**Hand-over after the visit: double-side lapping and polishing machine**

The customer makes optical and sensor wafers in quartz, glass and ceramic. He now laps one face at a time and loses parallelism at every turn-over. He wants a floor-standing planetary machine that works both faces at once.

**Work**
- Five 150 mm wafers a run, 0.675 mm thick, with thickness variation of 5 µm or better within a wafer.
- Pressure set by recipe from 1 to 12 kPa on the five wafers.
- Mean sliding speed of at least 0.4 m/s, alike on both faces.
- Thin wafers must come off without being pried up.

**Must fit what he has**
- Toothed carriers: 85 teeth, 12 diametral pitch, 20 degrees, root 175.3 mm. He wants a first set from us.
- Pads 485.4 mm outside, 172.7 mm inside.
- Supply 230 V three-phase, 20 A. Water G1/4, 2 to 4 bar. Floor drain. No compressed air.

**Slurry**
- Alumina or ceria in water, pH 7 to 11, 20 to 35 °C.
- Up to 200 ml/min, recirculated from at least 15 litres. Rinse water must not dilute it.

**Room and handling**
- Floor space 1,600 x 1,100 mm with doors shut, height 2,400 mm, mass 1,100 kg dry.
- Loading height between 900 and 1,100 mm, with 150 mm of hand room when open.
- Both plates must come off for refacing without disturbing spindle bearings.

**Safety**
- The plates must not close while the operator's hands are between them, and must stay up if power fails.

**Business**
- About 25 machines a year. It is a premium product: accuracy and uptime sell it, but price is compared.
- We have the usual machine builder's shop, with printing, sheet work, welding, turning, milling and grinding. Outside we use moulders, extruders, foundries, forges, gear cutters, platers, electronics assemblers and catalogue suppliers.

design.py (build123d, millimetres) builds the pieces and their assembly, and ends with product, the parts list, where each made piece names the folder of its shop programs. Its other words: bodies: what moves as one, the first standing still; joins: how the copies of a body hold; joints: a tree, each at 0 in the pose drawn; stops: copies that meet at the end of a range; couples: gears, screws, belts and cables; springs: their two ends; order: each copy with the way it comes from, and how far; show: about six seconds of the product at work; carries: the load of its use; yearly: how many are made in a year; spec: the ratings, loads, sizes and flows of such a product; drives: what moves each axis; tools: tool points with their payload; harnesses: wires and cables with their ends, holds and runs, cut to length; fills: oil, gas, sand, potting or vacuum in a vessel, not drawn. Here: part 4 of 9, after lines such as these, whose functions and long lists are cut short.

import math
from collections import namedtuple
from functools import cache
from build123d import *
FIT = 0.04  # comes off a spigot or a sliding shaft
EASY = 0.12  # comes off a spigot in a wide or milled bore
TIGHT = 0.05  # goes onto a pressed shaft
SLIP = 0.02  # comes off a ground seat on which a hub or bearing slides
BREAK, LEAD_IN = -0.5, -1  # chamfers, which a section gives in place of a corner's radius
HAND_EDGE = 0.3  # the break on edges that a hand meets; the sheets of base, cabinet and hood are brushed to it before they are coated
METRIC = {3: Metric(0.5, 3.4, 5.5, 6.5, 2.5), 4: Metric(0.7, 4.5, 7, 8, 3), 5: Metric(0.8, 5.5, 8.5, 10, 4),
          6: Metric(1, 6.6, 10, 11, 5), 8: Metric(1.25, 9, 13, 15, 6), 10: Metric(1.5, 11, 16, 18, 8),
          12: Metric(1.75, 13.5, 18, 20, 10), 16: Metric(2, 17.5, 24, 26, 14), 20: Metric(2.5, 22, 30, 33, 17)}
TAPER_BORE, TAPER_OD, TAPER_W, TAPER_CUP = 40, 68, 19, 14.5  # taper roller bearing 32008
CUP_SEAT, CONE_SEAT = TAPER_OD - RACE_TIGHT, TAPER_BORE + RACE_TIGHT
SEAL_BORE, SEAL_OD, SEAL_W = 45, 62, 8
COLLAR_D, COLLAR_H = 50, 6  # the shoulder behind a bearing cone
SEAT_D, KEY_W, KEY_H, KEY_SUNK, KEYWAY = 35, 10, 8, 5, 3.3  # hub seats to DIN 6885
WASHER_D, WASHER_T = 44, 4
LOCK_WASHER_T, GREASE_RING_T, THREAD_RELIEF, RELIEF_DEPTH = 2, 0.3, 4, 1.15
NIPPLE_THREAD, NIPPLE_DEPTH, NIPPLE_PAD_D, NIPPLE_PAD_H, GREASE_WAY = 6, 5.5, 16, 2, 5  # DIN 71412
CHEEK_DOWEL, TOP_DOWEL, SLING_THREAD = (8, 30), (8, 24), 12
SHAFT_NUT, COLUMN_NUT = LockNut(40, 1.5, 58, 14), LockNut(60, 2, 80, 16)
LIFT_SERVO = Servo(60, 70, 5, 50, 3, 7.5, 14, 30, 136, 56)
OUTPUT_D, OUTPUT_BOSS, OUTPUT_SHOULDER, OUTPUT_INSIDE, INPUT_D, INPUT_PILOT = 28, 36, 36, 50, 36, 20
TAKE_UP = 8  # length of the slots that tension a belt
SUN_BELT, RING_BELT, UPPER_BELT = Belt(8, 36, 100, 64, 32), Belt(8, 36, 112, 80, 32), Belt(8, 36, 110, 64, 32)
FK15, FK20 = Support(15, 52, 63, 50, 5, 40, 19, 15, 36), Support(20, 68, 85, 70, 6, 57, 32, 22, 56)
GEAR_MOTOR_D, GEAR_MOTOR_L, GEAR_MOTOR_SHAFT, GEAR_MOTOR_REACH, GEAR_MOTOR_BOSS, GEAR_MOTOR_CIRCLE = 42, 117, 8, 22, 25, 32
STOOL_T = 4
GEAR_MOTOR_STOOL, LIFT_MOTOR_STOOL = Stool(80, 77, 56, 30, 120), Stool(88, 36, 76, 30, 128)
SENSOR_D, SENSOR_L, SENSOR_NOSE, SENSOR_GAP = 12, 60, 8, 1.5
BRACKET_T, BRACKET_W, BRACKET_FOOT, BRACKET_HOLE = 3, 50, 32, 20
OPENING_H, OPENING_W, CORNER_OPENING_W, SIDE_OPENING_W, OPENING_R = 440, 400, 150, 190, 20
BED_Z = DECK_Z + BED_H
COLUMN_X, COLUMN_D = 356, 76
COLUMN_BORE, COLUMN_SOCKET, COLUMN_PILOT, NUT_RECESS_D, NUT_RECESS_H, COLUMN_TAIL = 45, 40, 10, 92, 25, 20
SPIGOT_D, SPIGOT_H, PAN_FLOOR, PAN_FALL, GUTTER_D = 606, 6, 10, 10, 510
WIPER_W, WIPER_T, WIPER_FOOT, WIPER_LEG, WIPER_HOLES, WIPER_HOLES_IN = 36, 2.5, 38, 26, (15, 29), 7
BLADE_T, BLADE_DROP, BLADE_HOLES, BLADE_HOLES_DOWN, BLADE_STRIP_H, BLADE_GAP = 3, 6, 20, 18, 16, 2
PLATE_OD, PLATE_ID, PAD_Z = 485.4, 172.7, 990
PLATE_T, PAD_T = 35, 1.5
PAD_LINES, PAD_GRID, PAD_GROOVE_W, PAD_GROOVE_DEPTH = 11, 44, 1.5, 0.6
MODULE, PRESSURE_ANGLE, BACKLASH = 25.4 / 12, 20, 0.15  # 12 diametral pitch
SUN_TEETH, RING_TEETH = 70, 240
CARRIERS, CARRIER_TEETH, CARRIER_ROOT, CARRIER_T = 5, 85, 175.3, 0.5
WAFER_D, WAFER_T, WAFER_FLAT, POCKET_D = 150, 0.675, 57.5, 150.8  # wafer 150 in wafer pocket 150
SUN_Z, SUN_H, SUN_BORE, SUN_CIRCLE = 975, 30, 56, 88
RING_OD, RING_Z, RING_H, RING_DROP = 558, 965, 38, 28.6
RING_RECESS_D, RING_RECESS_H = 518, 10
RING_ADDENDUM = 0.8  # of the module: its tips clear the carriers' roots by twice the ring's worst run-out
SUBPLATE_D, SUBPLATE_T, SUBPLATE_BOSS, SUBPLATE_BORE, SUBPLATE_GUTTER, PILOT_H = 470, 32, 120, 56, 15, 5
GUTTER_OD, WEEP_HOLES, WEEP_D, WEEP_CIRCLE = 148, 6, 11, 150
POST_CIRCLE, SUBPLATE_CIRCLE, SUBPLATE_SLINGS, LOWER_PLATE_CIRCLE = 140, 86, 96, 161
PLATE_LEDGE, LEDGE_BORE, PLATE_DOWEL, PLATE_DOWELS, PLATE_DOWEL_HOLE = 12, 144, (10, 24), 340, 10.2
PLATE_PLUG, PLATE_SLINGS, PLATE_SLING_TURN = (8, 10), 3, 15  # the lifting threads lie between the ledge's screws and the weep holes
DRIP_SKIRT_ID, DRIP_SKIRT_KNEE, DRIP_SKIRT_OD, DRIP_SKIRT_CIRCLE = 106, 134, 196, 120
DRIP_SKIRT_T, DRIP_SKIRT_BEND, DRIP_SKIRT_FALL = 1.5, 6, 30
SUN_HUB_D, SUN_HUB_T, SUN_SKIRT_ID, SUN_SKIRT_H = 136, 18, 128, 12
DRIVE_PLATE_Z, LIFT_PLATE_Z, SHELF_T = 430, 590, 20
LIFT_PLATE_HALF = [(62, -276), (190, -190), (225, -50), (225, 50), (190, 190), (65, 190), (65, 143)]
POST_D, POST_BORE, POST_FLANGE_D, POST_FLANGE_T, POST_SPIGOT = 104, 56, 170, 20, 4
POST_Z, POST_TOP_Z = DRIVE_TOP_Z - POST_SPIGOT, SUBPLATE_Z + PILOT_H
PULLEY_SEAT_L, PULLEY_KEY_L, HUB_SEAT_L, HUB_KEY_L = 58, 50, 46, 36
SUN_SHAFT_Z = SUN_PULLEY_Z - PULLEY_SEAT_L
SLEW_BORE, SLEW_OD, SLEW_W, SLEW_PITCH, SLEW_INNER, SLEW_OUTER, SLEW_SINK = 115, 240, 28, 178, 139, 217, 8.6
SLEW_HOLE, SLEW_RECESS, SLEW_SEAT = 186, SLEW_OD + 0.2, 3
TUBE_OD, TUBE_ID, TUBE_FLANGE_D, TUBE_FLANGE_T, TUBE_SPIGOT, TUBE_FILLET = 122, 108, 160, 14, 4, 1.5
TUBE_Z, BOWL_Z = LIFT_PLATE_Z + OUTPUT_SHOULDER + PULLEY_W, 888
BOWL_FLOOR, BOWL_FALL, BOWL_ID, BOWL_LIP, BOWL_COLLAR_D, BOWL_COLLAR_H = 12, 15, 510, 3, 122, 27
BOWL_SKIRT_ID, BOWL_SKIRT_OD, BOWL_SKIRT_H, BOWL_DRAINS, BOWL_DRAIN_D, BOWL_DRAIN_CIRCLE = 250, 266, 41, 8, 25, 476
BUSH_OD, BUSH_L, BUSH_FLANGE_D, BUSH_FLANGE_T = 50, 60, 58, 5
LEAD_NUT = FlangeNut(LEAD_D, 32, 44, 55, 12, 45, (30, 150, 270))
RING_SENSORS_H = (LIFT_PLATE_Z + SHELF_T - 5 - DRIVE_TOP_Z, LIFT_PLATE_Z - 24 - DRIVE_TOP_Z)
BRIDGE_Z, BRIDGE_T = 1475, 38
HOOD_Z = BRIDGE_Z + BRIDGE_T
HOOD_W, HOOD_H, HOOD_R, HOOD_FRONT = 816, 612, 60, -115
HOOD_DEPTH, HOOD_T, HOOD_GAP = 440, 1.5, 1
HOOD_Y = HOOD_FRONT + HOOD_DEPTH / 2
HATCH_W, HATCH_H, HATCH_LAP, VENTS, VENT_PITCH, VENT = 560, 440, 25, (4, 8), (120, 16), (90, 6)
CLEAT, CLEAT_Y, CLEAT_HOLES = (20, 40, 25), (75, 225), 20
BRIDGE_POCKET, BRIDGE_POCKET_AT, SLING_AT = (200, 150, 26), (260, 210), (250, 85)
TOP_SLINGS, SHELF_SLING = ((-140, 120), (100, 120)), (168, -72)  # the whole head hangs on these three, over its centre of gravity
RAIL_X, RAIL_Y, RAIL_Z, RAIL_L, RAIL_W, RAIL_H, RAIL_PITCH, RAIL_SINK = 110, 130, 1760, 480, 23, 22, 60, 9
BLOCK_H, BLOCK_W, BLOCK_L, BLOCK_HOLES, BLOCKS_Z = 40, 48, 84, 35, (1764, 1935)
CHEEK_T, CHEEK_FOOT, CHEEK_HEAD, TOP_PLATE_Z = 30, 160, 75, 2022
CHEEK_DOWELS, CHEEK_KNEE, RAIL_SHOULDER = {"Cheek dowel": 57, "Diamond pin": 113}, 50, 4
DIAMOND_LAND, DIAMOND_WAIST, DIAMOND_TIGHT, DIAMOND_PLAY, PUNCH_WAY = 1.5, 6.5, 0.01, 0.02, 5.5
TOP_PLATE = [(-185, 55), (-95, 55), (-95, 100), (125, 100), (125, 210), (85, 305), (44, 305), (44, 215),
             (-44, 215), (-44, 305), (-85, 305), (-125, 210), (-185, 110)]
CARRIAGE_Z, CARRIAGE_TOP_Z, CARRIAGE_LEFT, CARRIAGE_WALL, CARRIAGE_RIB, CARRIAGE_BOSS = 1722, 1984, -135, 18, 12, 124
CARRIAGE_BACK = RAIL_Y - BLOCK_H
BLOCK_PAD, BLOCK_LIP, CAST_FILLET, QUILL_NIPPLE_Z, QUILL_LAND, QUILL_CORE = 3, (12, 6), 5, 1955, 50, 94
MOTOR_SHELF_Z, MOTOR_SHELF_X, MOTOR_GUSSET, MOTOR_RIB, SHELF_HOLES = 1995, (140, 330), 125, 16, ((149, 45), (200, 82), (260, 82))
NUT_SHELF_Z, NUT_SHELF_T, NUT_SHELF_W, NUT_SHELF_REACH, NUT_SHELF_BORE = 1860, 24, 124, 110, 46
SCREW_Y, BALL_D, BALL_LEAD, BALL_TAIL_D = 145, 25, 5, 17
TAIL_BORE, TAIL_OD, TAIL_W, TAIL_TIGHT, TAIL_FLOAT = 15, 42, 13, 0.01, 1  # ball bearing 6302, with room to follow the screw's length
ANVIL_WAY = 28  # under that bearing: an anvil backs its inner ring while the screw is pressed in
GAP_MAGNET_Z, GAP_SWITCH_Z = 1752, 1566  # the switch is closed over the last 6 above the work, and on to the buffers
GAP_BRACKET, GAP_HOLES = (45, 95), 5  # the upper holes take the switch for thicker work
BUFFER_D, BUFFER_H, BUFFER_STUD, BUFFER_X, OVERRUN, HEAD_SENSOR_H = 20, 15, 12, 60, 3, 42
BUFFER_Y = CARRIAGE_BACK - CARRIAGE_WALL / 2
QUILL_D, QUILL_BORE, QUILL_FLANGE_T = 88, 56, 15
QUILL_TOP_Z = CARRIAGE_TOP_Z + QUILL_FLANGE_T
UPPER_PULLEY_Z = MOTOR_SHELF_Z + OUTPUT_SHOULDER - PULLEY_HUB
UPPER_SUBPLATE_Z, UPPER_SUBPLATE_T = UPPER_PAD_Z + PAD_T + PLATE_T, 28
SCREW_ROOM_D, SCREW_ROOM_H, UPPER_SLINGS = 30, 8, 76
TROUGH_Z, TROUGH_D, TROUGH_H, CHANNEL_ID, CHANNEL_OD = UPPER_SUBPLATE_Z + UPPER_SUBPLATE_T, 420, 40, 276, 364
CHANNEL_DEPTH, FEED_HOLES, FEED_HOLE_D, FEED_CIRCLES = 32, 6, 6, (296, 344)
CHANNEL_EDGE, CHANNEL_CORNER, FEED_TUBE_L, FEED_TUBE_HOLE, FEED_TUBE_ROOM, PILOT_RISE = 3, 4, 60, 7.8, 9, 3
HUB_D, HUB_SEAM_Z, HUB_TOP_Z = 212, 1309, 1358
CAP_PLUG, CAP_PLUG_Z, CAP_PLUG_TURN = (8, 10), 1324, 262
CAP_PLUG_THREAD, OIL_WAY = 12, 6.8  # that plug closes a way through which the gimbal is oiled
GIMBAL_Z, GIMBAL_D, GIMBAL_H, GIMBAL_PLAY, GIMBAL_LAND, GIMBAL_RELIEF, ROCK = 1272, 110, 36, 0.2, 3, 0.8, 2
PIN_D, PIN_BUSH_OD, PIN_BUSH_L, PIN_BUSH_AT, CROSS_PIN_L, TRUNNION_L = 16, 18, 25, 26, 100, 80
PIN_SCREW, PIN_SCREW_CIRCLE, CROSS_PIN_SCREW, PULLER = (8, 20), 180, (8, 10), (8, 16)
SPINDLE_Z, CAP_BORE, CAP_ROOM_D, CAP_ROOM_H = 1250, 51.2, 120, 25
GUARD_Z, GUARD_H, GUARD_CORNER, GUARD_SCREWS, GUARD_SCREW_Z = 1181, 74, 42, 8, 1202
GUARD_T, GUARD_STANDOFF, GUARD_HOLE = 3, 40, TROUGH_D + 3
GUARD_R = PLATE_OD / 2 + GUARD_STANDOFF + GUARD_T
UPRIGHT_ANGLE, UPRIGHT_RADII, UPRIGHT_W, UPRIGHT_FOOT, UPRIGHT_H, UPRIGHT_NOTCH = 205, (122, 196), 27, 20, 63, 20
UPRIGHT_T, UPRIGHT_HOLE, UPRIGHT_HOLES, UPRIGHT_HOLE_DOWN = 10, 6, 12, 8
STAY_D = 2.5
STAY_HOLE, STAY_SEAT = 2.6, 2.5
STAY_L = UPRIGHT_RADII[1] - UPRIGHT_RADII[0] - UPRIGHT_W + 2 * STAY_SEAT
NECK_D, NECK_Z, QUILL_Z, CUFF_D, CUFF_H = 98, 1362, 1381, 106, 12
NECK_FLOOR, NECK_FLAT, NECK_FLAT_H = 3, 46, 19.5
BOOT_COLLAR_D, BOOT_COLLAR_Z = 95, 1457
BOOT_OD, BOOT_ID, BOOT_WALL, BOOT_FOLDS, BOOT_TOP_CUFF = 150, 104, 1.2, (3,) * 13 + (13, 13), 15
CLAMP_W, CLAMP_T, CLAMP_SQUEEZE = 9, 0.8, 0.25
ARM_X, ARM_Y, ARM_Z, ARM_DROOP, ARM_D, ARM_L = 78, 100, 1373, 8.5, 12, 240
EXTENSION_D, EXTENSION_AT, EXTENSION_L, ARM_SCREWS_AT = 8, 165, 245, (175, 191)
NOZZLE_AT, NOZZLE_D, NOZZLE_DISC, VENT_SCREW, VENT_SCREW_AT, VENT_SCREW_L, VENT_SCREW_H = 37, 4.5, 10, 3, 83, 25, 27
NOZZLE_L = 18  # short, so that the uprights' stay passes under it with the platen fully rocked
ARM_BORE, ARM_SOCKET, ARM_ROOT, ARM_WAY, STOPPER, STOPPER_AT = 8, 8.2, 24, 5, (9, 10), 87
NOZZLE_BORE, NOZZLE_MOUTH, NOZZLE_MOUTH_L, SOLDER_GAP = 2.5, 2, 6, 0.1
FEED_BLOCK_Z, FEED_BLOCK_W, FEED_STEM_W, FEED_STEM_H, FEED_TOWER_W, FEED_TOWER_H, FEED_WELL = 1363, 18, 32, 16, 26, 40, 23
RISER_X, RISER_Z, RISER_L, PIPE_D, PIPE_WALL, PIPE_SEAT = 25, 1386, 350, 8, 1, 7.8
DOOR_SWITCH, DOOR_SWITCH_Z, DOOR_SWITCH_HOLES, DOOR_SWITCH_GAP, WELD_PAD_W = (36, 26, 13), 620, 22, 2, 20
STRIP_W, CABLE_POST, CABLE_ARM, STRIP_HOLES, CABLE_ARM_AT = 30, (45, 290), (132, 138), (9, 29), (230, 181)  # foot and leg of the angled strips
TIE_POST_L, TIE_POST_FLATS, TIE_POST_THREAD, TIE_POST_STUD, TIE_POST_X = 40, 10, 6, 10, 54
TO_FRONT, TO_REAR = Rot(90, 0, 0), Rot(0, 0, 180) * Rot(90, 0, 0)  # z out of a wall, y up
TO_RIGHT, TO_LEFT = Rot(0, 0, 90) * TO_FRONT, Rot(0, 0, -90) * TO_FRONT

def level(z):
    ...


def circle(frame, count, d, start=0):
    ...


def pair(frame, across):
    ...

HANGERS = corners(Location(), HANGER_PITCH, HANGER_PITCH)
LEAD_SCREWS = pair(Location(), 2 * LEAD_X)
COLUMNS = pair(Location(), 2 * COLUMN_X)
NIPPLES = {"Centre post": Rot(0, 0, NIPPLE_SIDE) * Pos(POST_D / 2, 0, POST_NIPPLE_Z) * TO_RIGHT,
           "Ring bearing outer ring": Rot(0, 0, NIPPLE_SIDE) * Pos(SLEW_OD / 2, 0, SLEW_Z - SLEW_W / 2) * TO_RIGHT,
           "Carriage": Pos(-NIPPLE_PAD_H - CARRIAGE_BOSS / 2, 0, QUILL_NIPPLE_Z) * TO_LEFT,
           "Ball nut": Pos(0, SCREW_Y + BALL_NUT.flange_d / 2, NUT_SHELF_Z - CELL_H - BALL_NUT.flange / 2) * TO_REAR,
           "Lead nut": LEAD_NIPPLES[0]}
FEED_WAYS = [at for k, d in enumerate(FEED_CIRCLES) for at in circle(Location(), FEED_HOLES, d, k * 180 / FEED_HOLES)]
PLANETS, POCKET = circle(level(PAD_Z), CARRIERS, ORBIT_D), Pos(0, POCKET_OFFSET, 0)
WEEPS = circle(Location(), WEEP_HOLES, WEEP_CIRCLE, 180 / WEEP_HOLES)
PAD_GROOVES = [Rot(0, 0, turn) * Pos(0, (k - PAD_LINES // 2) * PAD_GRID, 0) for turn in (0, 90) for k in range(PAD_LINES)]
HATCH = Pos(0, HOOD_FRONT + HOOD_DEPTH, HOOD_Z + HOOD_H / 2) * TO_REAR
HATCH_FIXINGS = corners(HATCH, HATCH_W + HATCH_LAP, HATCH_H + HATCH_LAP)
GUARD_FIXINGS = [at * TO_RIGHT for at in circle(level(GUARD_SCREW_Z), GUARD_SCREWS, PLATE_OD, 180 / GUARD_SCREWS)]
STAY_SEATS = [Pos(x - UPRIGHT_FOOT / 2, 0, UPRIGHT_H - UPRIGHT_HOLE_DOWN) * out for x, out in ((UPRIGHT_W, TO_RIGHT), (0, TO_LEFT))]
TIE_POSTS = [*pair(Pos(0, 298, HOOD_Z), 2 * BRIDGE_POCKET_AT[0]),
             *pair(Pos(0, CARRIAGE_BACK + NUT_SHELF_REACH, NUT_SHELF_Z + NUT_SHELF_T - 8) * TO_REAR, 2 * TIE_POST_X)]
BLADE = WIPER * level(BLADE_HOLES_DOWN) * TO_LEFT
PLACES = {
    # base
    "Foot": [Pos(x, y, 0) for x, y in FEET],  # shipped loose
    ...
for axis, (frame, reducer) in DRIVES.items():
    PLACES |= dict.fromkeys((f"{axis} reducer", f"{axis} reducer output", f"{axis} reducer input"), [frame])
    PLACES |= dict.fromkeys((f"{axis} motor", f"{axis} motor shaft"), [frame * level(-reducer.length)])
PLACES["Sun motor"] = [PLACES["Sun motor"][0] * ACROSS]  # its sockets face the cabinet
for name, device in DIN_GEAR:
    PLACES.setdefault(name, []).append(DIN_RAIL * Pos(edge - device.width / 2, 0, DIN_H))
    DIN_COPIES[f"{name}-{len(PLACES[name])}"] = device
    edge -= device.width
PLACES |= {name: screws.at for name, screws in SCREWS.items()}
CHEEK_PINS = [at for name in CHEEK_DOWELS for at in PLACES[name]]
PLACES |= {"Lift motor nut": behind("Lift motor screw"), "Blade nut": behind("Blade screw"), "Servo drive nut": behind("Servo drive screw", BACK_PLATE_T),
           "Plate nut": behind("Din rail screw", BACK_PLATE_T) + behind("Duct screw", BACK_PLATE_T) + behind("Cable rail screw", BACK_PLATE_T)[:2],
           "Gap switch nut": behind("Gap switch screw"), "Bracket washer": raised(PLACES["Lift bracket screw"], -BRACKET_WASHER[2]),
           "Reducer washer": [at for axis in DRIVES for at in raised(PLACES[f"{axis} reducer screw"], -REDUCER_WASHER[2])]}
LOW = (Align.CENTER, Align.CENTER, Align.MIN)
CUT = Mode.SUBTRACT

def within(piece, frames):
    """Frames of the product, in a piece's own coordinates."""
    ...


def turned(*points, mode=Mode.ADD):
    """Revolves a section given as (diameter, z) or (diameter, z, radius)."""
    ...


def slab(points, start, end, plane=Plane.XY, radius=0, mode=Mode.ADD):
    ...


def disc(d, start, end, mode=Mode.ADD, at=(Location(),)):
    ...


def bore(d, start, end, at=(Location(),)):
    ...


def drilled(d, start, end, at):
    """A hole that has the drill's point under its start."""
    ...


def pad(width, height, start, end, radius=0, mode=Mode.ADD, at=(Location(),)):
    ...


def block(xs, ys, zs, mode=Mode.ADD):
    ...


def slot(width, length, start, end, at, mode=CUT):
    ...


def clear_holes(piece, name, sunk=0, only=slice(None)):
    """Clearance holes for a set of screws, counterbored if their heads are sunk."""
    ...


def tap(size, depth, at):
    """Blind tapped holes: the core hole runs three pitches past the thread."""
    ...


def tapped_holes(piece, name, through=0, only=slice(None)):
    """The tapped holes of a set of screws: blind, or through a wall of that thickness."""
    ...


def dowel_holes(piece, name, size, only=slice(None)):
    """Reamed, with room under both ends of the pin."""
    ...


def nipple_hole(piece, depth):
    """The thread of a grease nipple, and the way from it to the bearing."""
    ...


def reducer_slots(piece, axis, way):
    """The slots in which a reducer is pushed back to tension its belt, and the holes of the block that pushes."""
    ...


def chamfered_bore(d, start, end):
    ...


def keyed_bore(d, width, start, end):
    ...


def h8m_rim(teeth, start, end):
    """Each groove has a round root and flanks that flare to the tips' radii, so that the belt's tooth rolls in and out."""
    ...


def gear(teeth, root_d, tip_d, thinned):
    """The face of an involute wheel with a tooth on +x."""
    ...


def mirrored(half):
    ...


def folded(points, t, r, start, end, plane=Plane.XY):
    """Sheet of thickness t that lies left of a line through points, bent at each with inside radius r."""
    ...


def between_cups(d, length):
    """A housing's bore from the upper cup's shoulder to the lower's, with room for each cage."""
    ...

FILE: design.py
def shaft_tail(end, inward, ring):
    """From a shaft's end: pulley seat, lock nut thread with its relief, and the seat of the cone whose face lies at ring."""
    seat, sliding, relief = SEAT_D - SLIP, TAPER_BORE - SLIP, SHAFT_NUT.thread - 2 * RELIEF_DEPTH
    shoulder, groove = end + inward * PULLEY_SEAT_L, (ring - inward, ring + inward * (THREAD_RELIEF - 1))
    return [(0, end), (seat, end, LEAD_IN), (seat, shoulder), (SHAFT_NUT.thread, shoulder, LEAD_IN), (SHAFT_NUT.thread, groove[0]), (relief, groove[0]),
            (relief, groove[1]), (sliding, groove[1]), (sliding, ring + inward * (TAPER_W + 2)), (TAPER_BORE - 1, ring + inward * (TAPER_W + 4))]


def make_sun_shaft():
    collar, hub, seat = POST_TOP_Z - SUN_SHAFT_Z, SUN_Z - SUN_HUB_T - SUN_SHAFT_Z, SEAT_D - SLIP
    with BuildPart() as shaft:
        turned(*shaft_tail(0, 1, POST_Z - SUN_SHAFT_Z), (TAPER_BORE - 1, collar - TAPER_W - 4), (CONE_SEAT, collar - TAPER_W - 2),
               (CONE_SEAT, collar), (COLLAR_D, collar), (COLLAR_D, collar + COLLAR_H, BREAK), (SEAL_BORE, collar + COLLAR_H),
               (SEAL_BORE, hub - 2), (SEAL_BORE - 2, hub), (seat, hub), (seat, hub + HUB_SEAT_L, LEAD_IN), (0, hub + HUB_SEAT_L))
        slot(KEY_W, PULLEY_KEY_L, 0, KEY_H, within("Sun shaft", PLACES["Pulley key"][:1]))
        slot(KEY_W, HUB_KEY_L, 0, KEY_H, within("Sun shaft", PLACES["Hub key"]))
        tapped_holes("Sun shaft", "End screw", only=slice(2))
    return shaft.part


def make_end_washer():
    with BuildPart() as washer:
        disc(WASHER_D, 0, WASHER_T)
        bore(METRIC[10].clear, 0, WASHER_T)
    return washer.part


def make_lower_subplate():
    """A gutter round its boss drains what falls between the sun gear and the plate."""
    floor = SUBPLATE_T - SUBPLATE_GUTTER
    with BuildPart() as subplate:
        turned((POST_D, 0, LEAD_IN), (SUBPLATE_D, 0, LEAD_IN), (SUBPLATE_D, SUBPLATE_T, LEAD_IN),
               (GUTTER_OD, SUBPLATE_T), (GUTTER_OD, floor), (SUBPLATE_BOSS, floor), (SUBPLATE_BOSS, SUBPLATE_T), (SEAL_OD, SUBPLATE_T, LEAD_IN),
               (SEAL_OD, SUBPLATE_T - SEAL_W), (SUBPLATE_BORE, SUBPLATE_T - SEAL_W), (SUBPLATE_BORE, PILOT_H), (POST_D, PILOT_H))
        bore(WEEP_D, 0, SUBPLATE_T, WEEPS)
        clear_holes("Lower subplate", "Subplate screw", sunk=SUBPLATE_T)
        tapped_holes("Lower subplate", "Lower plate screw")
        tapped_holes("Lower subplate", "Drip skirt screw")
        dowel_holes("Lower subplate", "Plate dowel", PLATE_DOWEL)
        tap(SLING_THREAD, 18, circle(level(SUBPLATE_T), 2, SUBPLATE_SLINGS, 90))  # for lifting eyes
    return subplate.part


def make_drip_skirt():
    """A cone under the weep holes: it roofs the gap round the centre post, and sheds outside the ring bowl's collar."""
    fall = math.radians(DRIP_SKIRT_FALL)
    drop = (DRIP_SKIRT_OD - DRIP_SKIRT_KNEE) / 2 * math.tan(fall)
    with BuildPart() as skirt:
        turned((DRIP_SKIRT_ID, 0), (DRIP_SKIRT_KNEE, 0, DRIP_SKIRT_BEND + DRIP_SKIRT_T), (DRIP_SKIRT_OD, drop),
               (DRIP_SKIRT_OD - 2 * DRIP_SKIRT_T * math.sin(fall), drop + DRIP_SKIRT_T * math.cos(fall)),
               (DRIP_SKIRT_KNEE - 2 * DRIP_SKIRT_T * math.tan(fall / 2), DRIP_SKIRT_T, DRIP_SKIRT_BEND), (DRIP_SKIRT_ID, DRIP_SKIRT_T))
        clear_holes("Drip skirt", "Drip skirt screw")
    return skirt.part


def lap_plate(*foot):
    turned((PLATE_OD, 0, LEAD_IN), (PLATE_OD, PLATE_T, LEAD_IN), (PLATE_ID, PLATE_T, LEAD_IN), *foot)


def make_lower_plate():
    """Screwed and slung from above by a ledge under the sun gear: it lifts out through the ring gear, and is free to grow on its subplate."""
    with BuildPart() as plate:
        lap_plate((PLATE_ID, PLATE_LEDGE), (LEDGE_BORE, PLATE_LEDGE, BREAK), (LEDGE_BORE, 0, BREAK))
        clear_holes("Lower plate", "Lower plate screw")
        dowel_holes("Lower plate", "Plate dowel", (PLATE_DOWEL_HOLE, PLATE_DOWEL[1] + 2))
        bore(PLATE_PLUG[0], -PLATE_LEDGE, 0, within("Lower plate", PLACES["Plate plug"]))  # threads for jacking screws and long-shank eyes
    return plate.part


def grooved_pad():
    disc(PLATE_OD, 0, PAD_T)
    bore(PLATE_ID, 0, PAD_T)
    pad(PLATE_OD, PAD_GROOVE_W, PAD_T - PAD_GROOVE_DEPTH, PAD_T, mode=CUT, at=PAD_GROOVES)


def make_lower_pad():
    with BuildPart() as lower_pad:
        grooved_pad()
    return lower_pad.part


def make_sun_hub():
    with BuildPart() as hub:
        turned((0, 0), (SUN_SKIRT_ID, 0), (SUN_SKIRT_ID, -SUN_SKIRT_H, BREAK), (SUN_HUB_D, -SUN_SKIRT_H, BREAK), (SUN_HUB_D, SUN_HUB_T, BREAK),
               (SUN_BORE - EASY, SUN_HUB_T), (SUN_BORE - EASY, SUN_HUB_T + SUN_H, LEAD_IN), (0, SUN_HUB_T + SUN_H))
        keyed_bore(SEAT_D, KEY_W, 0, SUN_HUB_T + SUN_H)
        tapped_holes("Sun hub", "Sun gear screw", through=SUN_HUB_T)
    return hub.part


def make_sun_gear():
    with BuildPart() as sun:
        extrude(gear(SUN_TEETH, MODULE * (SUN_TEETH - 2.5), MODULE * (SUN_TEETH + 2), BACKLASH), SUN_H)
        chamfered_bore(SUN_BORE, 0, SUN_H)
        clear_holes("Sun gear", "Sun gear screw", sunk=SUN_H)
    return sun.part


def make_carrier():
    with BuildPart() as carrier:
        extrude(gear(CARRIER_TEETH, CARRIER_ROOT, MODULE * (CARRIER_TEETH + 2), BACKLASH), CARRIER_T)
        bore(POCKET_D, 0, CARRIER_T, [POCKET])
    return carrier.part

# ================================================================ Made pieces: ring and its lift
def make_lift_plate():
    with BuildPart() as plate:
        slab(mirrored(LIFT_PLATE_HALF), 0, SHELF_T, radius=15)
        bore(SLEW_HOLE, 0, SHELF_T)
        bore(SLEW_RECESS, 0, SLEW_SEAT)  # centres the ring bearing between the guide bushes
        bore(BUSH_OD, 0, SHELF_T, HANGERS)
        bore(LEAD_NUT.body + 1, 0, SHELF_T, LEAD_SCREWS)
        reducer_slots("Lift plate", "Ring", 90)
        tapped_holes("Lift plate", "Ring bearing screw", through=SHELF_T)
        tapped_holes("Lift plate", "Lead nut screw", through=SHELF_T)
    return plate.part


def make_ring_pulley():
    height, spigot = TUBE_Z - LIFT_PLATE_Z, SLEW_BORE - FIT
    foot, floor = SLEW_SEAT - TUBE_SPIGOT, height - TUBE_SPIGOT - 1
    with BuildPart() as pulley:
        h8m_rim(RING_BELT.large, OUTPUT_SHOULDER, height)
        turned((0, foot), (spigot, foot, BREAK), (spigot, SLEW_SEAT), (TUBE_FLANGE_D, SLEW_SEAT, BREAK), (TUBE_FLANGE_D, OUTPUT_SHOULDER), (0, OUTPUT_SHOULDER))
        turned((0, foot), (TUBE_ID, foot), (TUBE_ID, floor), (SLEW_BORE, floor), (SLEW_BORE, height - 1),
               (SLEW_BORE + 2, height), (0, height), mode=CUT)
        clear_holes("Ring pulley", "Ring pulley screw", sunk=height)
        tapped_holes("Ring pulley", "Tube screw")
    return pulley.part


def make_ring_tube():
    length, spigot = BOWL_Z - TUBE_Z, SLEW_BORE - EASY
    with BuildPart() as tube:
        turned((TUBE_ID, -TUBE_SPIGOT), (spigot, -TUBE_SPIGOT, BREAK), (spigot, 0), (TUBE_FLANGE_D, 0, BREAK), (TUBE_FLANGE_D, TUBE_FLANGE_T),
               (TUBE_OD, TUBE_FLANGE_T, TUBE_FILLET), (TUBE_OD, length - TUBE_FLANGE_T, TUBE_FILLET), (TUBE_FLANGE_D, length - TUBE_FLANGE_T),
               (TUBE_FLANGE_D, length, BREAK), (spigot, length), (spigot, length + TUBE_SPIGOT, BREAK), (TUBE_ID, length + TUBE_SPIGOT))
        clear_holes("Ring tube", "Tube screw")
        tapped_holes("Ring tube", "Bowl screw", through=TUBE_FLANGE_T)
    return tube.part


def make_ring_bowl():
    """Carries the ring gear round the lower plate. A collar and a skirt keep slurry off the tube."""
    height, hub = RING_Z - BOWL_Z, TUBE_FLANGE_D + 10

    def underside(d):
        return -BOWL_FALL * (d - hub) / (BOWL_ID - hub)

    with BuildPart() as bowl:
        turned((SLEW_BORE, 0), (hub, 0), (BOWL_SKIRT_ID, underside(BOWL_SKIRT_ID), 3), (BOWL_SKIRT_ID, -BOWL_SKIRT_H), (BOWL_SKIRT_OD, -BOWL_SKIRT_H),
               (BOWL_SKIRT_OD, underside(BOWL_SKIRT_OD), 3), (BOWL_ID, -BOWL_FALL), (RING_OD, -BOWL_FALL), (RING_OD, height), (RING_RECESS_D - EASY, height),
               (RING_RECESS_D - EASY, height + BOWL_LIP), (BOWL_ID, height + BOWL_LIP), (BOWL_ID, BOWL_FLOOR - BOWL_FALL, 4), (hub, BOWL_FLOOR),
               (BOWL_COLLAR_D, BOWL_FLOOR), (BOWL_COLLAR_D, BOWL_COLLAR_H), (TUBE_ID, BOWL_COLLAR_H), (TUBE_ID, TUBE_SPIGOT + 1), (SLEW_BORE, TUBE_SPIGOT + 1))
        bore(BOWL_DRAIN_D, -BOWL_FALL, BOWL_FLOOR, circle(Location(), BOWL_DRAINS, BOWL_DRAIN_CIRCLE))
        clear_holes("Ring bowl", "Bowl screw")
        tapped_holes("Ring bowl", "Ring gear screw")
        tapped_holes("Ring bowl", "Wiper screw")
    return bowl.part


def make_wiper_holder():
    with BuildPart() as holder:
        folded([(0, WIPER_LEG), (0, 0), (WIPER_FOOT, 0)], WIPER_T, WIPER_T, -WIPER_W / 2, WIPER_W / 2, Plane.XZ)
        clear_holes("Wiper holder", "Wiper screw")
        clear_holes("Wiper holder", "Blade screw")
    return holder.part


def make_wiper_blade():
    """Runs just clear of the gutter's coat when the ring is down; a few turns between runs sweep the silt to the drain."""
    floor = BLADE.position.Z - RING_DROP - BED_Z - PAN_FLOOR - BLADE_GAP
    with BuildPart() as blade:
        block((-WIPER_W / 2, WIPER_W / 2), (BLADE_DROP - BLADE_HOLES_DOWN, floor), (0, BLADE_T))
        clear_holes("Wiper blade", "Blade screw")
    return blade.part


def make_wiper_strip():
    with BuildPart() as strip:
        pad(WIPER_W, BLADE_STRIP_H, 0, WIPER_T, 2)
        clear_holes("Wiper strip", "Blade screw")
    return strip.part


def ring_gear_body():
    turned((RING_RECESS_D, 0, LEAD_IN), (RING_OD, 0, BREAK), (RING_OD, RING_H, 2 * LEAD_IN), (0, RING_H), (0, RING_RECESS_H), (RING_RECESS_D, RING_RECESS_H))


def make_ring_gear():
    """Screwed on from above: it lifts off over the lower plate, and comes out between the columns."""
    with BuildPart() as ring:
        ring_gear_body()
        clear_holes("Ring gear", "Ring gear screw", sunk=RING_H)
        extrude(gear(RING_TEETH, MODULE * (RING_TEETH - 2 * RING_ADDENDUM), MODULE * (RING_TEETH + 2.5), -BACKLASH), RING_H + 1, mode=CUT)
    return ring.part


def stool(size, t=STOOL_T):
    inside, tip = size.span / 2, size.span / 2 + t + size.foot
    under = size.height - t
    folded([(-tip, 0), (-inside, 0), (-inside, under), (inside, under), (inside, 0), (tip, 0)], t, t, -size.width / 2, size.width / 2, Plane.XZ)


def make_gear_motor_bracket():
    with BuildPart() as bracket:
        stool(GEAR_MOTOR_STOOL)
        bore(GEAR_MOTOR_BOSS + 0.1, 0, GEAR_MOTOR_STOOL.height)
        clear_holes("Gear motor bracket", "Gear motor screw", only=slice(4))
        clear_holes("Gear motor bracket", "Gear bracket screw", only=slice(2))
    return bracket.part


def sensor_bracket(heights):
    folded([(0, max(heights) + 16), (0, 0), (BRACKET_FOOT, 0)], BRACKET_T, BRACKET_T, -BRACKET_W / 2, BRACKET_W / 2, Plane.XZ)
    bore(SENSOR_D + 0.5, 0, BRACKET_T, [level(h) * TO_RIGHT for h in heights])


def make_ring_sensor_bracket():
    with BuildPart() as bracket:
        sensor_bracket(RING_SENSORS_H)
        clear_holes("Ring sensor bracket", "Ring sensor screw")
    return bracket.part


# ================================================================ Made pieces: bridge, head and hood
def make_bridge():
    margin = HOOD_T + HOOD_GAP
    with BuildPart() as bridge:
        pad(HOOD_W - 2 * margin, HOOD_DEPTH - 2 * margin, 0, BRIDGE_T, HOOD_R - margin, at=[Pos(0, HOOD_Y, 0)])
        chamfer(bridge.edges().group_by(Axis.Z)[0], HAND_EDGE)
        pad(*BRIDGE_POCKET[:2], BRIDGE_T - BRIDGE_POCKET[2], BRIDGE_T, 25, CUT, pair(Pos(0, BRIDGE_POCKET_AT[1], 0), 2 * BRIDGE_POCKET_AT[0]))
        bore(COLUMN_D, 0, COLUMN_PILOT, COLUMNS)
        bore(COLUMN_NUT.thread + 2, 0, BRIDGE_T, COLUMNS)
        bore(BOOT_COLLAR_D, 0, BRIDGE_T)
        bore(PIPE_D + 5.5, 0, BRIDGE_T, [Pos(RISER_X, ARM_Y, 0)])
        bore(TAIL_OD - TAIL_TIGHT, BRIDGE_T - TAIL_W - TAIL_FLOAT, BRIDGE_T, [Pos(0, SCREW_Y, 0)])
        bore(ANVIL_WAY, 0, BRIDGE_T, [Pos(0, SCREW_Y, 0)])
        clear_holes("Bridge", "Cheek screw", sunk=BRIDGE_T)
        tapped_holes("Bridge", "Cleat screw")
        tapped_holes("Bridge", "Earth screw", only=slice(2, 3))
        tapped_holes("Bridge", "Head sensor screw", only=slice(2))
        for name in ("Cable post screw", "Brake screw", "Gap bracket screw"):
            tapped_holes("Bridge", name)
        tap(6, BUFFER_STUD + 2, within("Bridge", PLACES["Buffer"][:2] + TIE_POSTS[:2]))
        bore(CHEEK_DOWEL[0], 0, BRIDGE_T, within("Bridge", CHEEK_PINS))  # the pins are pressed down to a shoulder
        bore(PUNCH_WAY, -BRIDGE_T, 0, within("Bridge", CHEEK_PINS))  # and are driven out from below
        tap(SLING_THREAD, 24, pair(Pos(0, SLING_AT[1], BRIDGE_T), 2 * SLING_AT[0]))  # for eyes that lift the bare bridge
    return bridge.part


def make_cheek():
    """Its front edge has a shoulder that the rail is pushed against."""
    height = TOP_PLATE_Z - HOOD_Z
    with BuildPart() as cheek:
        slab([(-RAIL_SHOULDER, 0), (CHEEK_FOOT, 0), (CHEEK_FOOT, CHEEK_KNEE), (CHEEK_HEAD, height - CHEEK_KNEE, 20),
              (CHEEK_HEAD, height), (-RAIL_SHOULDER, height)],
             -CHEEK_T / 2, CHEEK_T / 2, Plane.YZ)
        block((-RAIL_W / 2, CHEEK_T / 2), (-RAIL_SHOULDER, 0), (0, height), CUT)
        tapped_holes("Cheek", "Cheek screw", only=slice(3))
        tapped_holes("Cheek", "Top plate screw", only=slice(2))
        tapped_holes("Cheek", "Rail screw", only=slice(RAIL_L // RAIL_PITCH))
        for name in CHEEK_DOWELS:
            dowel_holes("Cheek", name, CHEEK_DOWEL, only=slice(1))
        dowel_holes("Cheek", "Top dowel", TOP_DOWEL, only=slice(1))
    return cheek.part


def make_top_plate():
    with BuildPart() as plate:
        slab(TOP_PLATE, 0, SHELF_T, radius=10)
        bore(FK20.pilot, 0, SHELF_T, [Pos(0, SCREW_Y, 0)])
        bore(6, -SHELF_T, 0, within("Top plate", PLACES["Buffer"][2:]))
        bore(TOP_DOWEL[0], 0, TOP_DOWEL[1] + SHELF_T, within("Top plate", PLACES["Top dowel"]))
        clear_holes("Top plate", "Top plate screw")
        tapped_holes("Top plate", "Support screw", through=SHELF_T)
        tapped_holes("Top plate", "Lift bracket screw", through=SHELF_T)
        tapped_holes("Top plate", "Head sensor screw", through=SHELF_T, only=slice(2, 4))
        bore(SLING_THREAD, 0, SHELF_T, [Pos(*at) for at in TOP_SLINGS])  # for lifting eyes
    return plate.part


def carriage_casting():
    """Back plate with pads for the guide blocks, boss for the quill, bracket for the motor shelf, and shelf on the load cell."""
    height, front, back = CARRIAGE_TOP_Z - CARRIAGE_Z, CARRIAGE_BACK - CARRIAGE_WALL, CARRIAGE_BACK - BLOCK_PAD
    shelf, seat = MOTOR_SHELF_Z - CARRIAGE_Z, NUT_SHELF_Z - CARRIAGE_Z
    (near, far), wall = MOTOR_SHELF_X, MOTOR_SHELF_X[0] + CARRIAGE_WALL
    across, rear, inside = (-CARRIAGE_BACK, CARRIAGE_BACK), CARRIAGE_BACK + NUT_SHELF_REACH, RAIL_X - BLOCK_W / 2
    with BuildSketch() as plan:
        Circle(CARRIAGE_BOSS / 2)
        Rectangle(CARRIAGE_BOSS / 2, back, align=(Align.CENTER, Align.MIN))
        Polygon((CARRIAGE_LEFT, front), (wall, front), (wall, CARRIAGE_BACK), (inside, CARRIAGE_BACK), (inside - BLOCK_PAD, back),
                (BLOCK_LIP[0] + BLOCK_PAD - inside, back), (BLOCK_LIP[0] - inside, CARRIAGE_BACK + BLOCK_LIP[1]),
                (-inside, CARRIAGE_BACK + BLOCK_LIP[1]), (-inside, CARRIAGE_BACK), (CARRIAGE_LEFT, CARRIAGE_BACK), align=None)  # the lip lines up the left blocks
        fillet([corner for corner in plan.vertices() if abs(abs(corner.X) - CARRIAGE_BOSS / 4) < 0.01], CAST_FILLET)
    extrude(plan.sketch, height)
    slab([(0, 10 - CARRIAGE_BOSS / 2), (near, -CARRIAGE_BACK), (near, front), (0, front)], height - CARRIAGE_WALL, height)
    block((near, wall), across, (shelf - MOTOR_GUSSET, shelf))
    for y in (-CARRIAGE_BACK, CARRIAGE_BACK - MOTOR_RIB):
        slab([(wall, shelf - MOTOR_GUSSET), (far - 30, shelf - 10), (far - 30, shelf), (wall, shelf)], y, y + MOTOR_RIB, Plane.XZ)
    slab([(front, seat - 20), (back, seat - 20), (back, seat, CAST_FILLET), (rear, seat), (rear, seat + NUT_SHELF_T), (back, seat + NUT_SHELF_T, CAST_FILLET),
          (back, height), (front, height)], -NUT_SHELF_W / 2, NUT_SHELF_W / 2, Plane.YZ)
    for x in (-NUT_SHELF_W / 2, NUT_SHELF_W / 2 - CARRIAGE_RIB):
        slab([(back, seat + NUT_SHELF_T), (rear, seat + NUT_SHELF_T), (back, height - 20)], x, x + CARRIAGE_RIB, Plane.YZ)
    pad(2 * BUFFER_D, CARRIAGE_WALL, height, TOP_PLATE_Z - BUFFER_H - OVERRUN - CARRIAGE_Z, at=[Pos(-RAIL_X, BUFFER_Y, 0)])
    disc(NIPPLE_PAD_D, -3 * NIPPLE_PAD_H, 0, at=within("Carriage", [NIPPLES["Carriage"]]))
    bore(QUILL_CORE, QUILL_LAND, height - QUILL_LAND)
    bore(NUT_SHELF_BORE, seat, seat + NUT_SHELF_T, [Pos(0, SCREW_Y, 0)])


def make_carriage():
    with BuildPart() as carriage:
        carriage_casting()
        bore(QUILL_D, 0, CARRIAGE_TOP_Z - CARRIAGE_Z)
        clear_holes("Carriage", "Block screw")
        clear_holes("Carriage", "Cell screw")
        tapped_holes("Carriage", "Quill screw")
        tapped_holes("Carriage", "Shelf screw")
        tapped_holes("Carriage", "Gap magnet screw")
        tap(TIE_POST_THREAD, TIE_POST_STUD + 2, within("Carriage", TIE_POSTS[2:]))
        nipple_hole("Carriage", CARRIAGE_BOSS / 2)
    return carriage.part


def make_motor_shelf():
    near, far = MOTOR_SHELF_X
    with BuildPart() as shelf:
        slab([(near, -CARRIAGE_BACK), (far, -CARRIAGE_BACK, 20), (far, CARRIAGE_BACK, 20), (near, CARRIAGE_BACK)], 0, SHELF_T)
        reducer_slots("Motor shelf", "Upper", 0)
        clear_holes("Motor shelf", "Shelf screw")
        tapped_holes("Motor shelf", "Cable arm screw", through=SHELF_T)
        bore(SLING_THREAD, 0, SHELF_T, [Pos(*SHELF_SLING)])  # for a lifting eye
    return shelf.part


def make_quill():
    length, neck, body = QUILL_TOP_Z - QUILL_Z, CARRIAGE_TOP_Z - QUILL_Z, QUILL_D - FIT
    with BuildPart() as quill:
        turned((CUP_SEAT, 0, BREAK), (body, 0, LEAD_IN), (body, neck - THREAD_RELIEF), (body - 1, neck - THREAD_RELIEF), (body - 1, neck),
               (CARRIAGE_BOSS, neck), (CARRIAGE_BOSS, length, BREAK), (CUP_SEAT, length, LEAD_IN), *between_cups(QUILL_BORE, length))
        clear_holes("Quill", "Quill screw")
        tapped_holes("Quill", "Quill cap screw")
        bore(GREASE_WAY, -CARRIAGE_BOSS / 2, 0, within("Quill", [NIPPLES["Carriage"]]))
    return quill.part


def make_spindle():
    collar, length = QUILL_Z - SPINDLE_Z, UPPER_PULLEY_Z + PULLEY_SEAT_L - SPINDLE_Z
    with BuildPart() as spindle:
        turned(*shaft_tail(length, -1, QUILL_TOP_Z - SPINDLE_Z), (TAPER_BORE - 1, collar + TAPER_W + 4), (CONE_SEAT, collar + TAPER_W + 2),
               (CONE_SEAT, collar), (COLLAR_D, collar), (COLLAR_D, collar - COLLAR_H, BREAK), (SEAL_BORE, collar - COLLAR_H),
               (SEAL_BORE, 3), (SEAL_BORE - 3, 0), (0, 0))
        bore(PIN_D, 0, CROSS_PIN_L, within("Spindle", PLACES["Cross pin"]))
        bore(CROSS_PIN_SCREW[0], 0, GIMBAL_Z - SPINDLE_Z)
        slot(KEY_W, PULLEY_KEY_L, 0, KEY_H, within("Spindle", PLACES["Pulley key"][1:]))
        tapped_holes("Spindle", "End screw", only=slice(2, 3))
    return spindle.part


def make_lift_motor_bracket():
    with BuildPart() as bracket:
        stool(LIFT_MOTOR_STOOL)
        bore(LIFT_SERVO.spigot + 0.1, 0, LIFT_MOTOR_STOOL.height)
        clear_holes("Lift motor bracket", "Lift motor screw")
        slot(METRIC[6].clear, METRIC[6].clear + TAKE_UP, -STOOL_T, 0, [at * Rot(0, 0, 90) for at in within("Lift motor bracket", PLACES["Bracket washer"])])
    return bracket.part


def make_head_sensor_bracket():
    with BuildPart() as bracket:
        sensor_bracket([HEAD_SENSOR_H])
        clear_holes("Head sensor bracket", "Head sensor screw", only=slice(2))
    return bracket.part


def make_gap_switch_bracket():
    foot, leg = GAP_BRACKET
    with BuildPart() as bracket:
        folded([(0, leg), (0, 0), (foot, 0)], BRACKET_T, BRACKET_T, -STRIP_W / 2, STRIP_W / 2, Plane.XZ)
        bore(METRIC[4].clear, 0, BRACKET_T, [level(GAP_SWITCH_Z - HOOD_Z + (k - 1) * DOOR_SWITCH_HOLES / 2) * TO_RIGHT for k in range(GAP_HOLES)])
        clear_holes("Gap switch bracket", "Gap bracket screw")
    return bracket.part


def hood_half():
    folded([(-HOOD_W / 2, 0), (-HOOD_W / 2, -HOOD_DEPTH / 2), (HOOD_W / 2, -HOOD_DEPTH / 2), (HOOD_W / 2, 0)], HOOD_T, HOOD_R - HOOD_T, 0, HOOD_H - HOOD_T)


def make_hood_front():
    with BuildPart() as hood:
        hood_half()
        clear_holes("Hood front", "Hood screw", only=slice(2))
    return hood.part


def make_hood_back():
    with BuildPart() as hood:
        hood_half()
        pad(HATCH_W, HATCH_H, -HOOD_T, 0, OPENING_R, CUT, within("Hood back", [HATCH]))
        bore(6.4, -HOOD_T, 0, within("Hood back", HATCH_FIXINGS))  # for clinch nuts M5
        clear_holes("Hood back", "Hood screw", only=slice(2, 4))
    return hood.part


def make_hood_top():
    with BuildPart() as top:
        pad(HOOD_W, HOOD_DEPTH, 0, HOOD_T, HOOD_R)
    return top.part


def make_hood_cover():
    with BuildPart() as cover:
        with BuildSketch():
            RectangleRounded(HATCH_W + 2 * HATCH_LAP, HATCH_H + 2 * HATCH_LAP, 10)
            with GridLocations(1, HATCH_H / 2, 1, 2), GridLocations(*VENT_PITCH, *VENTS):
                SlotOverall(*VENT, mode=CUT)
        extrude(amount=HOOD_T)
        clear_holes("Hood cover", "Hood cover screw")
    return cover.part


def make_hood_cleat():
    with BuildPart() as cleat:
        Box(*CLEAT, align=LOW)
        clear_holes("Hood cleat", "Cleat screw", only=slice(1))
        tapped_holes("Hood cleat", "Hood screw", through=CLEAT[0], only=slice(1))
    return cleat.part


# ================================================================ Made pieces: upper platen and feed arm
def make_boot_collar():
    """Lines the bridge's bore and carries the boot's upper cuff."""
    length, hole = HOOD_Z - BOOT_COLLAR_Z, QUILL_D + 1
    with BuildPart() as collar:
        turned((hole, 0), (BOOT_COLLAR_D - 2, 0), (BOOT_COLLAR_D + TIGHT, 1), (BOOT_COLLAR_D + TIGHT, length), (BOOT_COLLAR_D + 14, length),
               (BOOT_COLLAR_D + 14, length + 5), (hole, length + 5))
    return collar.part


def make_quill_cap():
    seat, lip = QUILL_Z - NECK_Z, CUFF_D + 2 * (BOOT_WALL + CLAMP_T)
    with BuildPart() as cap:
        turned((SEAL_BORE + 2, 0), (NECK_D, 0, BREAK), (NECK_D, seat - 1.5), (lip, seat - 1.5), (lip, seat), (CUFF_D, seat), (CUFF_D, seat + CUFF_H - 1),
               (CUFF_D - 2, seat + CUFF_H), (QUILL_D, seat + CUFF_H, BREAK), (QUILL_D, seat), (SEAL_OD, seat, LEAD_IN),
               (SEAL_OD, NECK_FLOOR), (SEAL_BORE + 2, NECK_FLOOR))
        block((-NECK_D / 2, NECK_D / 2), (NECK_FLAT, NECK_D), (0, NECK_FLAT_H), CUT)
        clear_holes("Quill cap", "Quill cap screw", sunk=seat)
        tapped_holes("Quill cap", "Feed block screw")
    return cap.part


def make_gimbal_ring():
    """Crowned inside and outside, so that it centres the plate and still rocks."""
    half, hole, rim = GIMBAL_H / 2, SEAL_BORE + GIMBAL_PLAY, GIMBAL_D - GIMBAL_PLAY
    land, relief = GIMBAL_LAND / 2, 2 * GIMBAL_RELIEF
    with BuildPart() as ring:
        turned((hole + relief, -half), (rim - relief, -half), (rim, -land), (rim, land), (rim - relief, half),
               (hole + relief, half), (hole, land), (hole, -land))
        for way in (TO_RIGHT, TO_REAR):
            bore(PIN_BUSH_OD, -GIMBAL_D, GIMBAL_D, [way])
    return ring.part


def make_gimbal_housing():
    height = HUB_SEAM_Z - TROUGH_Z
    with BuildPart() as housing:
        turned((GIMBAL_D, 0, LEAD_IN), (HUB_D, 0, BREAK), (HUB_D, height, LEAD_IN), (CAP_ROOM_D - EASY, height),
               (CAP_ROOM_D - EASY, height + PILOT_RISE, BREAK), (GIMBAL_D, height + PILOT_RISE, LEAD_IN))
        bore(PIN_D, 0, HUB_D / 2, within("Gimbal housing", PLACES["Trunnion pin"]))
        bore(PIN_SCREW[0], -PIN_SCREW[1] - PIN_D / 2, height, within("Gimbal housing", PLACES["Pin set screw"]))
        clear_holes("Gimbal housing", "Housing screw")
    return housing.part


def make_hub_cap():
    """Covers the gimbal; its bore ends the plate's rocking on the spindle."""
    height, plug = HUB_TOP_Z - HUB_SEAM_Z, within("Hub cap", PLACES["Cap plug"])
    with BuildPart() as cap:
        turned((CAP_ROOM_D, 0, LEAD_IN), (HUB_D, 0, LEAD_IN), (HUB_D, height, 2 * LEAD_IN), (CAP_BORE, height),
               (CAP_BORE, CAP_ROOM_H), (CAP_ROOM_D, CAP_ROOM_H))
        clear_holes("Hub cap", "Housing screw", sunk=height)
        bore(OIL_WAY, -HUB_D / 2, 0, plug)
        bore(CAP_PLUG[0], -CAP_PLUG_THREAD, 0, plug)
    return cap.part


def make_upper_subplate():
    """A recess clears the sun shaft's end screw when the plates run without pads, or are worn."""
    below, above, top = PLATE_ID - 2 * FIT, GIMBAL_D - EASY, UPPER_SUBPLATE_T + PILOT_RISE
    with BuildPart() as subplate:
        turned((0, -PILOT_RISE), (below, -PILOT_RISE, BREAK), (below, 0), (TROUGH_D, 0, BREAK), (TROUGH_D, UPPER_SUBPLATE_T, BREAK),
               (above, UPPER_SUBPLATE_T), (above, top, BREAK), (0, top))
        bore(FEED_TUBE_ROOM, 0, UPPER_SUBPLATE_T, FEED_WAYS)
        bore(SCREW_ROOM_D, -PILOT_RISE, SCREW_ROOM_H - PILOT_RISE)
        tap(SLING_THREAD, 20, pair(level(top), UPPER_SLINGS))  # for lifting eyes
        tapped_holes("Upper subplate", "Housing screw")
        clear_holes("Upper subplate", "Upper plate screw", sunk=UPPER_SUBPLATE_T)
        tapped_holes("Upper subplate", "Trough screw")
    return subplate.part


def make_upper_plate():
    with BuildPart() as plate:
        lap_plate((PLATE_ID, 0, LEAD_IN))
        bore(FEED_HOLE_D, 0, PLATE_T, FEED_WAYS)
        drilled(FEED_TUBE_HOLE, 0, FEED_TUBE_L, within("Upper plate", PLACES["Feed tube"]))
        tapped_holes("Upper plate", "Upper plate screw")
        tap(5, 10, within("Upper plate", GUARD_FIXINGS))
    return plate.part


def make_upper_pad():
    with BuildPart() as upper_pad:
        grooved_pad()
        bore(FEED_HOLE_D, 0, PAD_T, FEED_WAYS)
    return upper_pad.part


def make_slurry_trough():
    floor = TROUGH_H - CHANNEL_DEPTH
    with BuildPart() as trough:
        turned((HUB_D + 1, 0, BREAK), (TROUGH_D, 0, BREAK), (TROUGH_D, TROUGH_H, CHANNEL_EDGE), (CHANNEL_OD, TROUGH_H, CHANNEL_EDGE),
               (CHANNEL_OD, floor, CHANNEL_CORNER),
               (CHANNEL_ID, floor, CHANNEL_CORNER), (CHANNEL_ID, TROUGH_H, CHANNEL_EDGE), (HUB_D + 1, TROUGH_H, BREAK))
        bore(FEED_TUBE_HOLE, 0, floor + 1, FEED_WAYS)
        clear_holes("Slurry trough", "Trough screw", sunk=TROUGH_H)
        clear_holes("Slurry trough", "Upright screw", sunk=TROUGH_H)
    return trough.part


def make_upright():
    """An insulating post at each side of the trough."""
    # Its holes take the leads of a thickness probe
    inner, outer = -UPRIGHT_FOOT / 2, UPRIGHT_W - UPRIGHT_FOOT / 2
    with BuildPart() as upright:
        slab([(inner, 0), (-inner, 0), (-inner, UPRIGHT_NOTCH, 3.5), (outer, UPRIGHT_NOTCH), (outer, UPRIGHT_H, 3), (inner, UPRIGHT_H, 3)],
             -UPRIGHT_T / 2, UPRIGHT_T / 2, Plane.XZ)
        bore(UPRIGHT_HOLE, -UPRIGHT_T, UPRIGHT_T, pair(Pos((inner + outer) / 2, 0, UPRIGHT_H - UPRIGHT_HOLE_DOWN) * TO_FRONT, UPRIGHT_HOLES))
        bore(STAY_HOLE, -STAY_SEAT - 1, 0, STAY_SEATS)
        tapped_holes("Upright", "Upright screw", only=slice(1))
    return upright.part


def make_upright_stay():
    with BuildPart() as stay:
        disc(STAY_D, 0, STAY_L)
    return stay.part


def make_plate_guard():
    with BuildPart() as guard:
        turned((GUARD_HOLE, 0), (2 * GUARD_R, 0, GUARD_CORNER), (2 * GUARD_R, GUARD_H), (2 * (GUARD_R - GUARD_T), GUARD_H),
               (2 * (GUARD_R - GUARD_T), GUARD_T, GUARD_CORNER - GUARD_T), (GUARD_HOLE, GUARD_T))
        chamfer(guard.faces().sort_by(Axis.Z)[-1].edges(), HAND_EDGE)
        clear_holes("Plate guard", "Guard screw")
    return guard.part

def make_feed_block():
    """Leads the slurry from the riser into the feed arm, and holds both on the quill cap."""
    (arm,) = within("Feed block", PLACES["Feed arm"])
    slope, axis = math.tan(math.radians(ARM_DROOP)), ARM_Z - FEED_BLOCK_Z
    tower, nose = (RISER_X - FEED_TOWER_W / 2, RISER_X + FEED_TOWER_W / 2), axis + FEED_STEM_H / 2
    with BuildPart() as feed:
        slab([(-FEED_STEM_W / 2, 0), (ARM_X - axis * slope, 0), (ARM_X + (nose - axis) * slope, nose), (tower[1], nose + (ARM_X - tower[1]) * slope, 4),
              (tower[1], FEED_TOWER_H), (tower[0], FEED_TOWER_H), (tower[0], FEED_STEM_H, 4), (-FEED_STEM_W / 2, FEED_STEM_H)],
             -FEED_BLOCK_W / 2, FEED_BLOCK_W / 2, Plane.XZ)
        block((-FEED_STEM_W / 2, FEED_STEM_W / 2), (NECK_FLAT - ARM_Y, 0), (0, FEED_STEM_H))
        drilled(ARM_D + SOLDER_GAP, -ARM_ROOT, 1, [arm])
        bore(ARM_WAY, RISER_X - ARM_X - 1, 0, [arm])
        drilled(PIPE_D + SOLDER_GAP, RISER_Z - FEED_BLOCK_Z, FEED_TOWER_H, [Pos(RISER_X, 0, 0)])
        drilled(PIPE_D - 2 * PIPE_WALL, FEED_TOWER_H - FEED_WELL, FEED_TOWER_H, [Pos(RISER_X, 0, 0)])
        clear_holes("Feed block", "Feed block screw")
    return feed.part


def make_feed_arm():
    """A tube; a stopper behind the vent screw ends its wet part."""
    with BuildPart() as arm:
        turned((ARM_BORE, -ARM_ROOT), (ARM_D, -ARM_ROOT), (ARM_D, ARM_L), (ARM_SOCKET, ARM_L), (ARM_SOCKET, EXTENSION_AT - 1), (ARM_BORE, EXTENSION_AT - 1))
        bore(NOZZLE_D, -ARM_BORE / 2, ARM_D, within("Feed arm", PLACES["Drip nozzle"]))
        bore(VENT_SCREW, -VENT_SCREW_H, 0, within("Feed arm", PLACES["Vent screw"]))
        clear_holes("Feed arm", "Arm screw")
    return arm.part


def make_arm_extension():
    with BuildPart() as rod:
        disc(EXTENSION_D, 0, EXTENSION_L)
        chamfer(rod.edges().filter_by(GeomType.CIRCLE), 0.5)
        clear_holes("Arm extension", "Arm screw")
    return rod.part


def make_drip_nozzle():
    with BuildPart() as nozzle:
        disc(NOZZLE_D - SOLDER_GAP, 0, NOZZLE_L)
        disc(NOZZLE_DISC, NOZZLE_L - 1.5, NOZZLE_L)
        bore(NOZZLE_BORE, 0, NOZZLE_L - NOZZLE_MOUTH_L)
        bore(NOZZLE_MOUTH, 0, NOZZLE_L)
    return nozzle.part


def pipe(length):
    disc(PIPE_D, 0, length)
    bore(PIPE_D - 2 * PIPE_WALL, 0, length)


def make_riser_pipe():
    with BuildPart() as riser:
        pipe(RISER_L)
    return riser.part
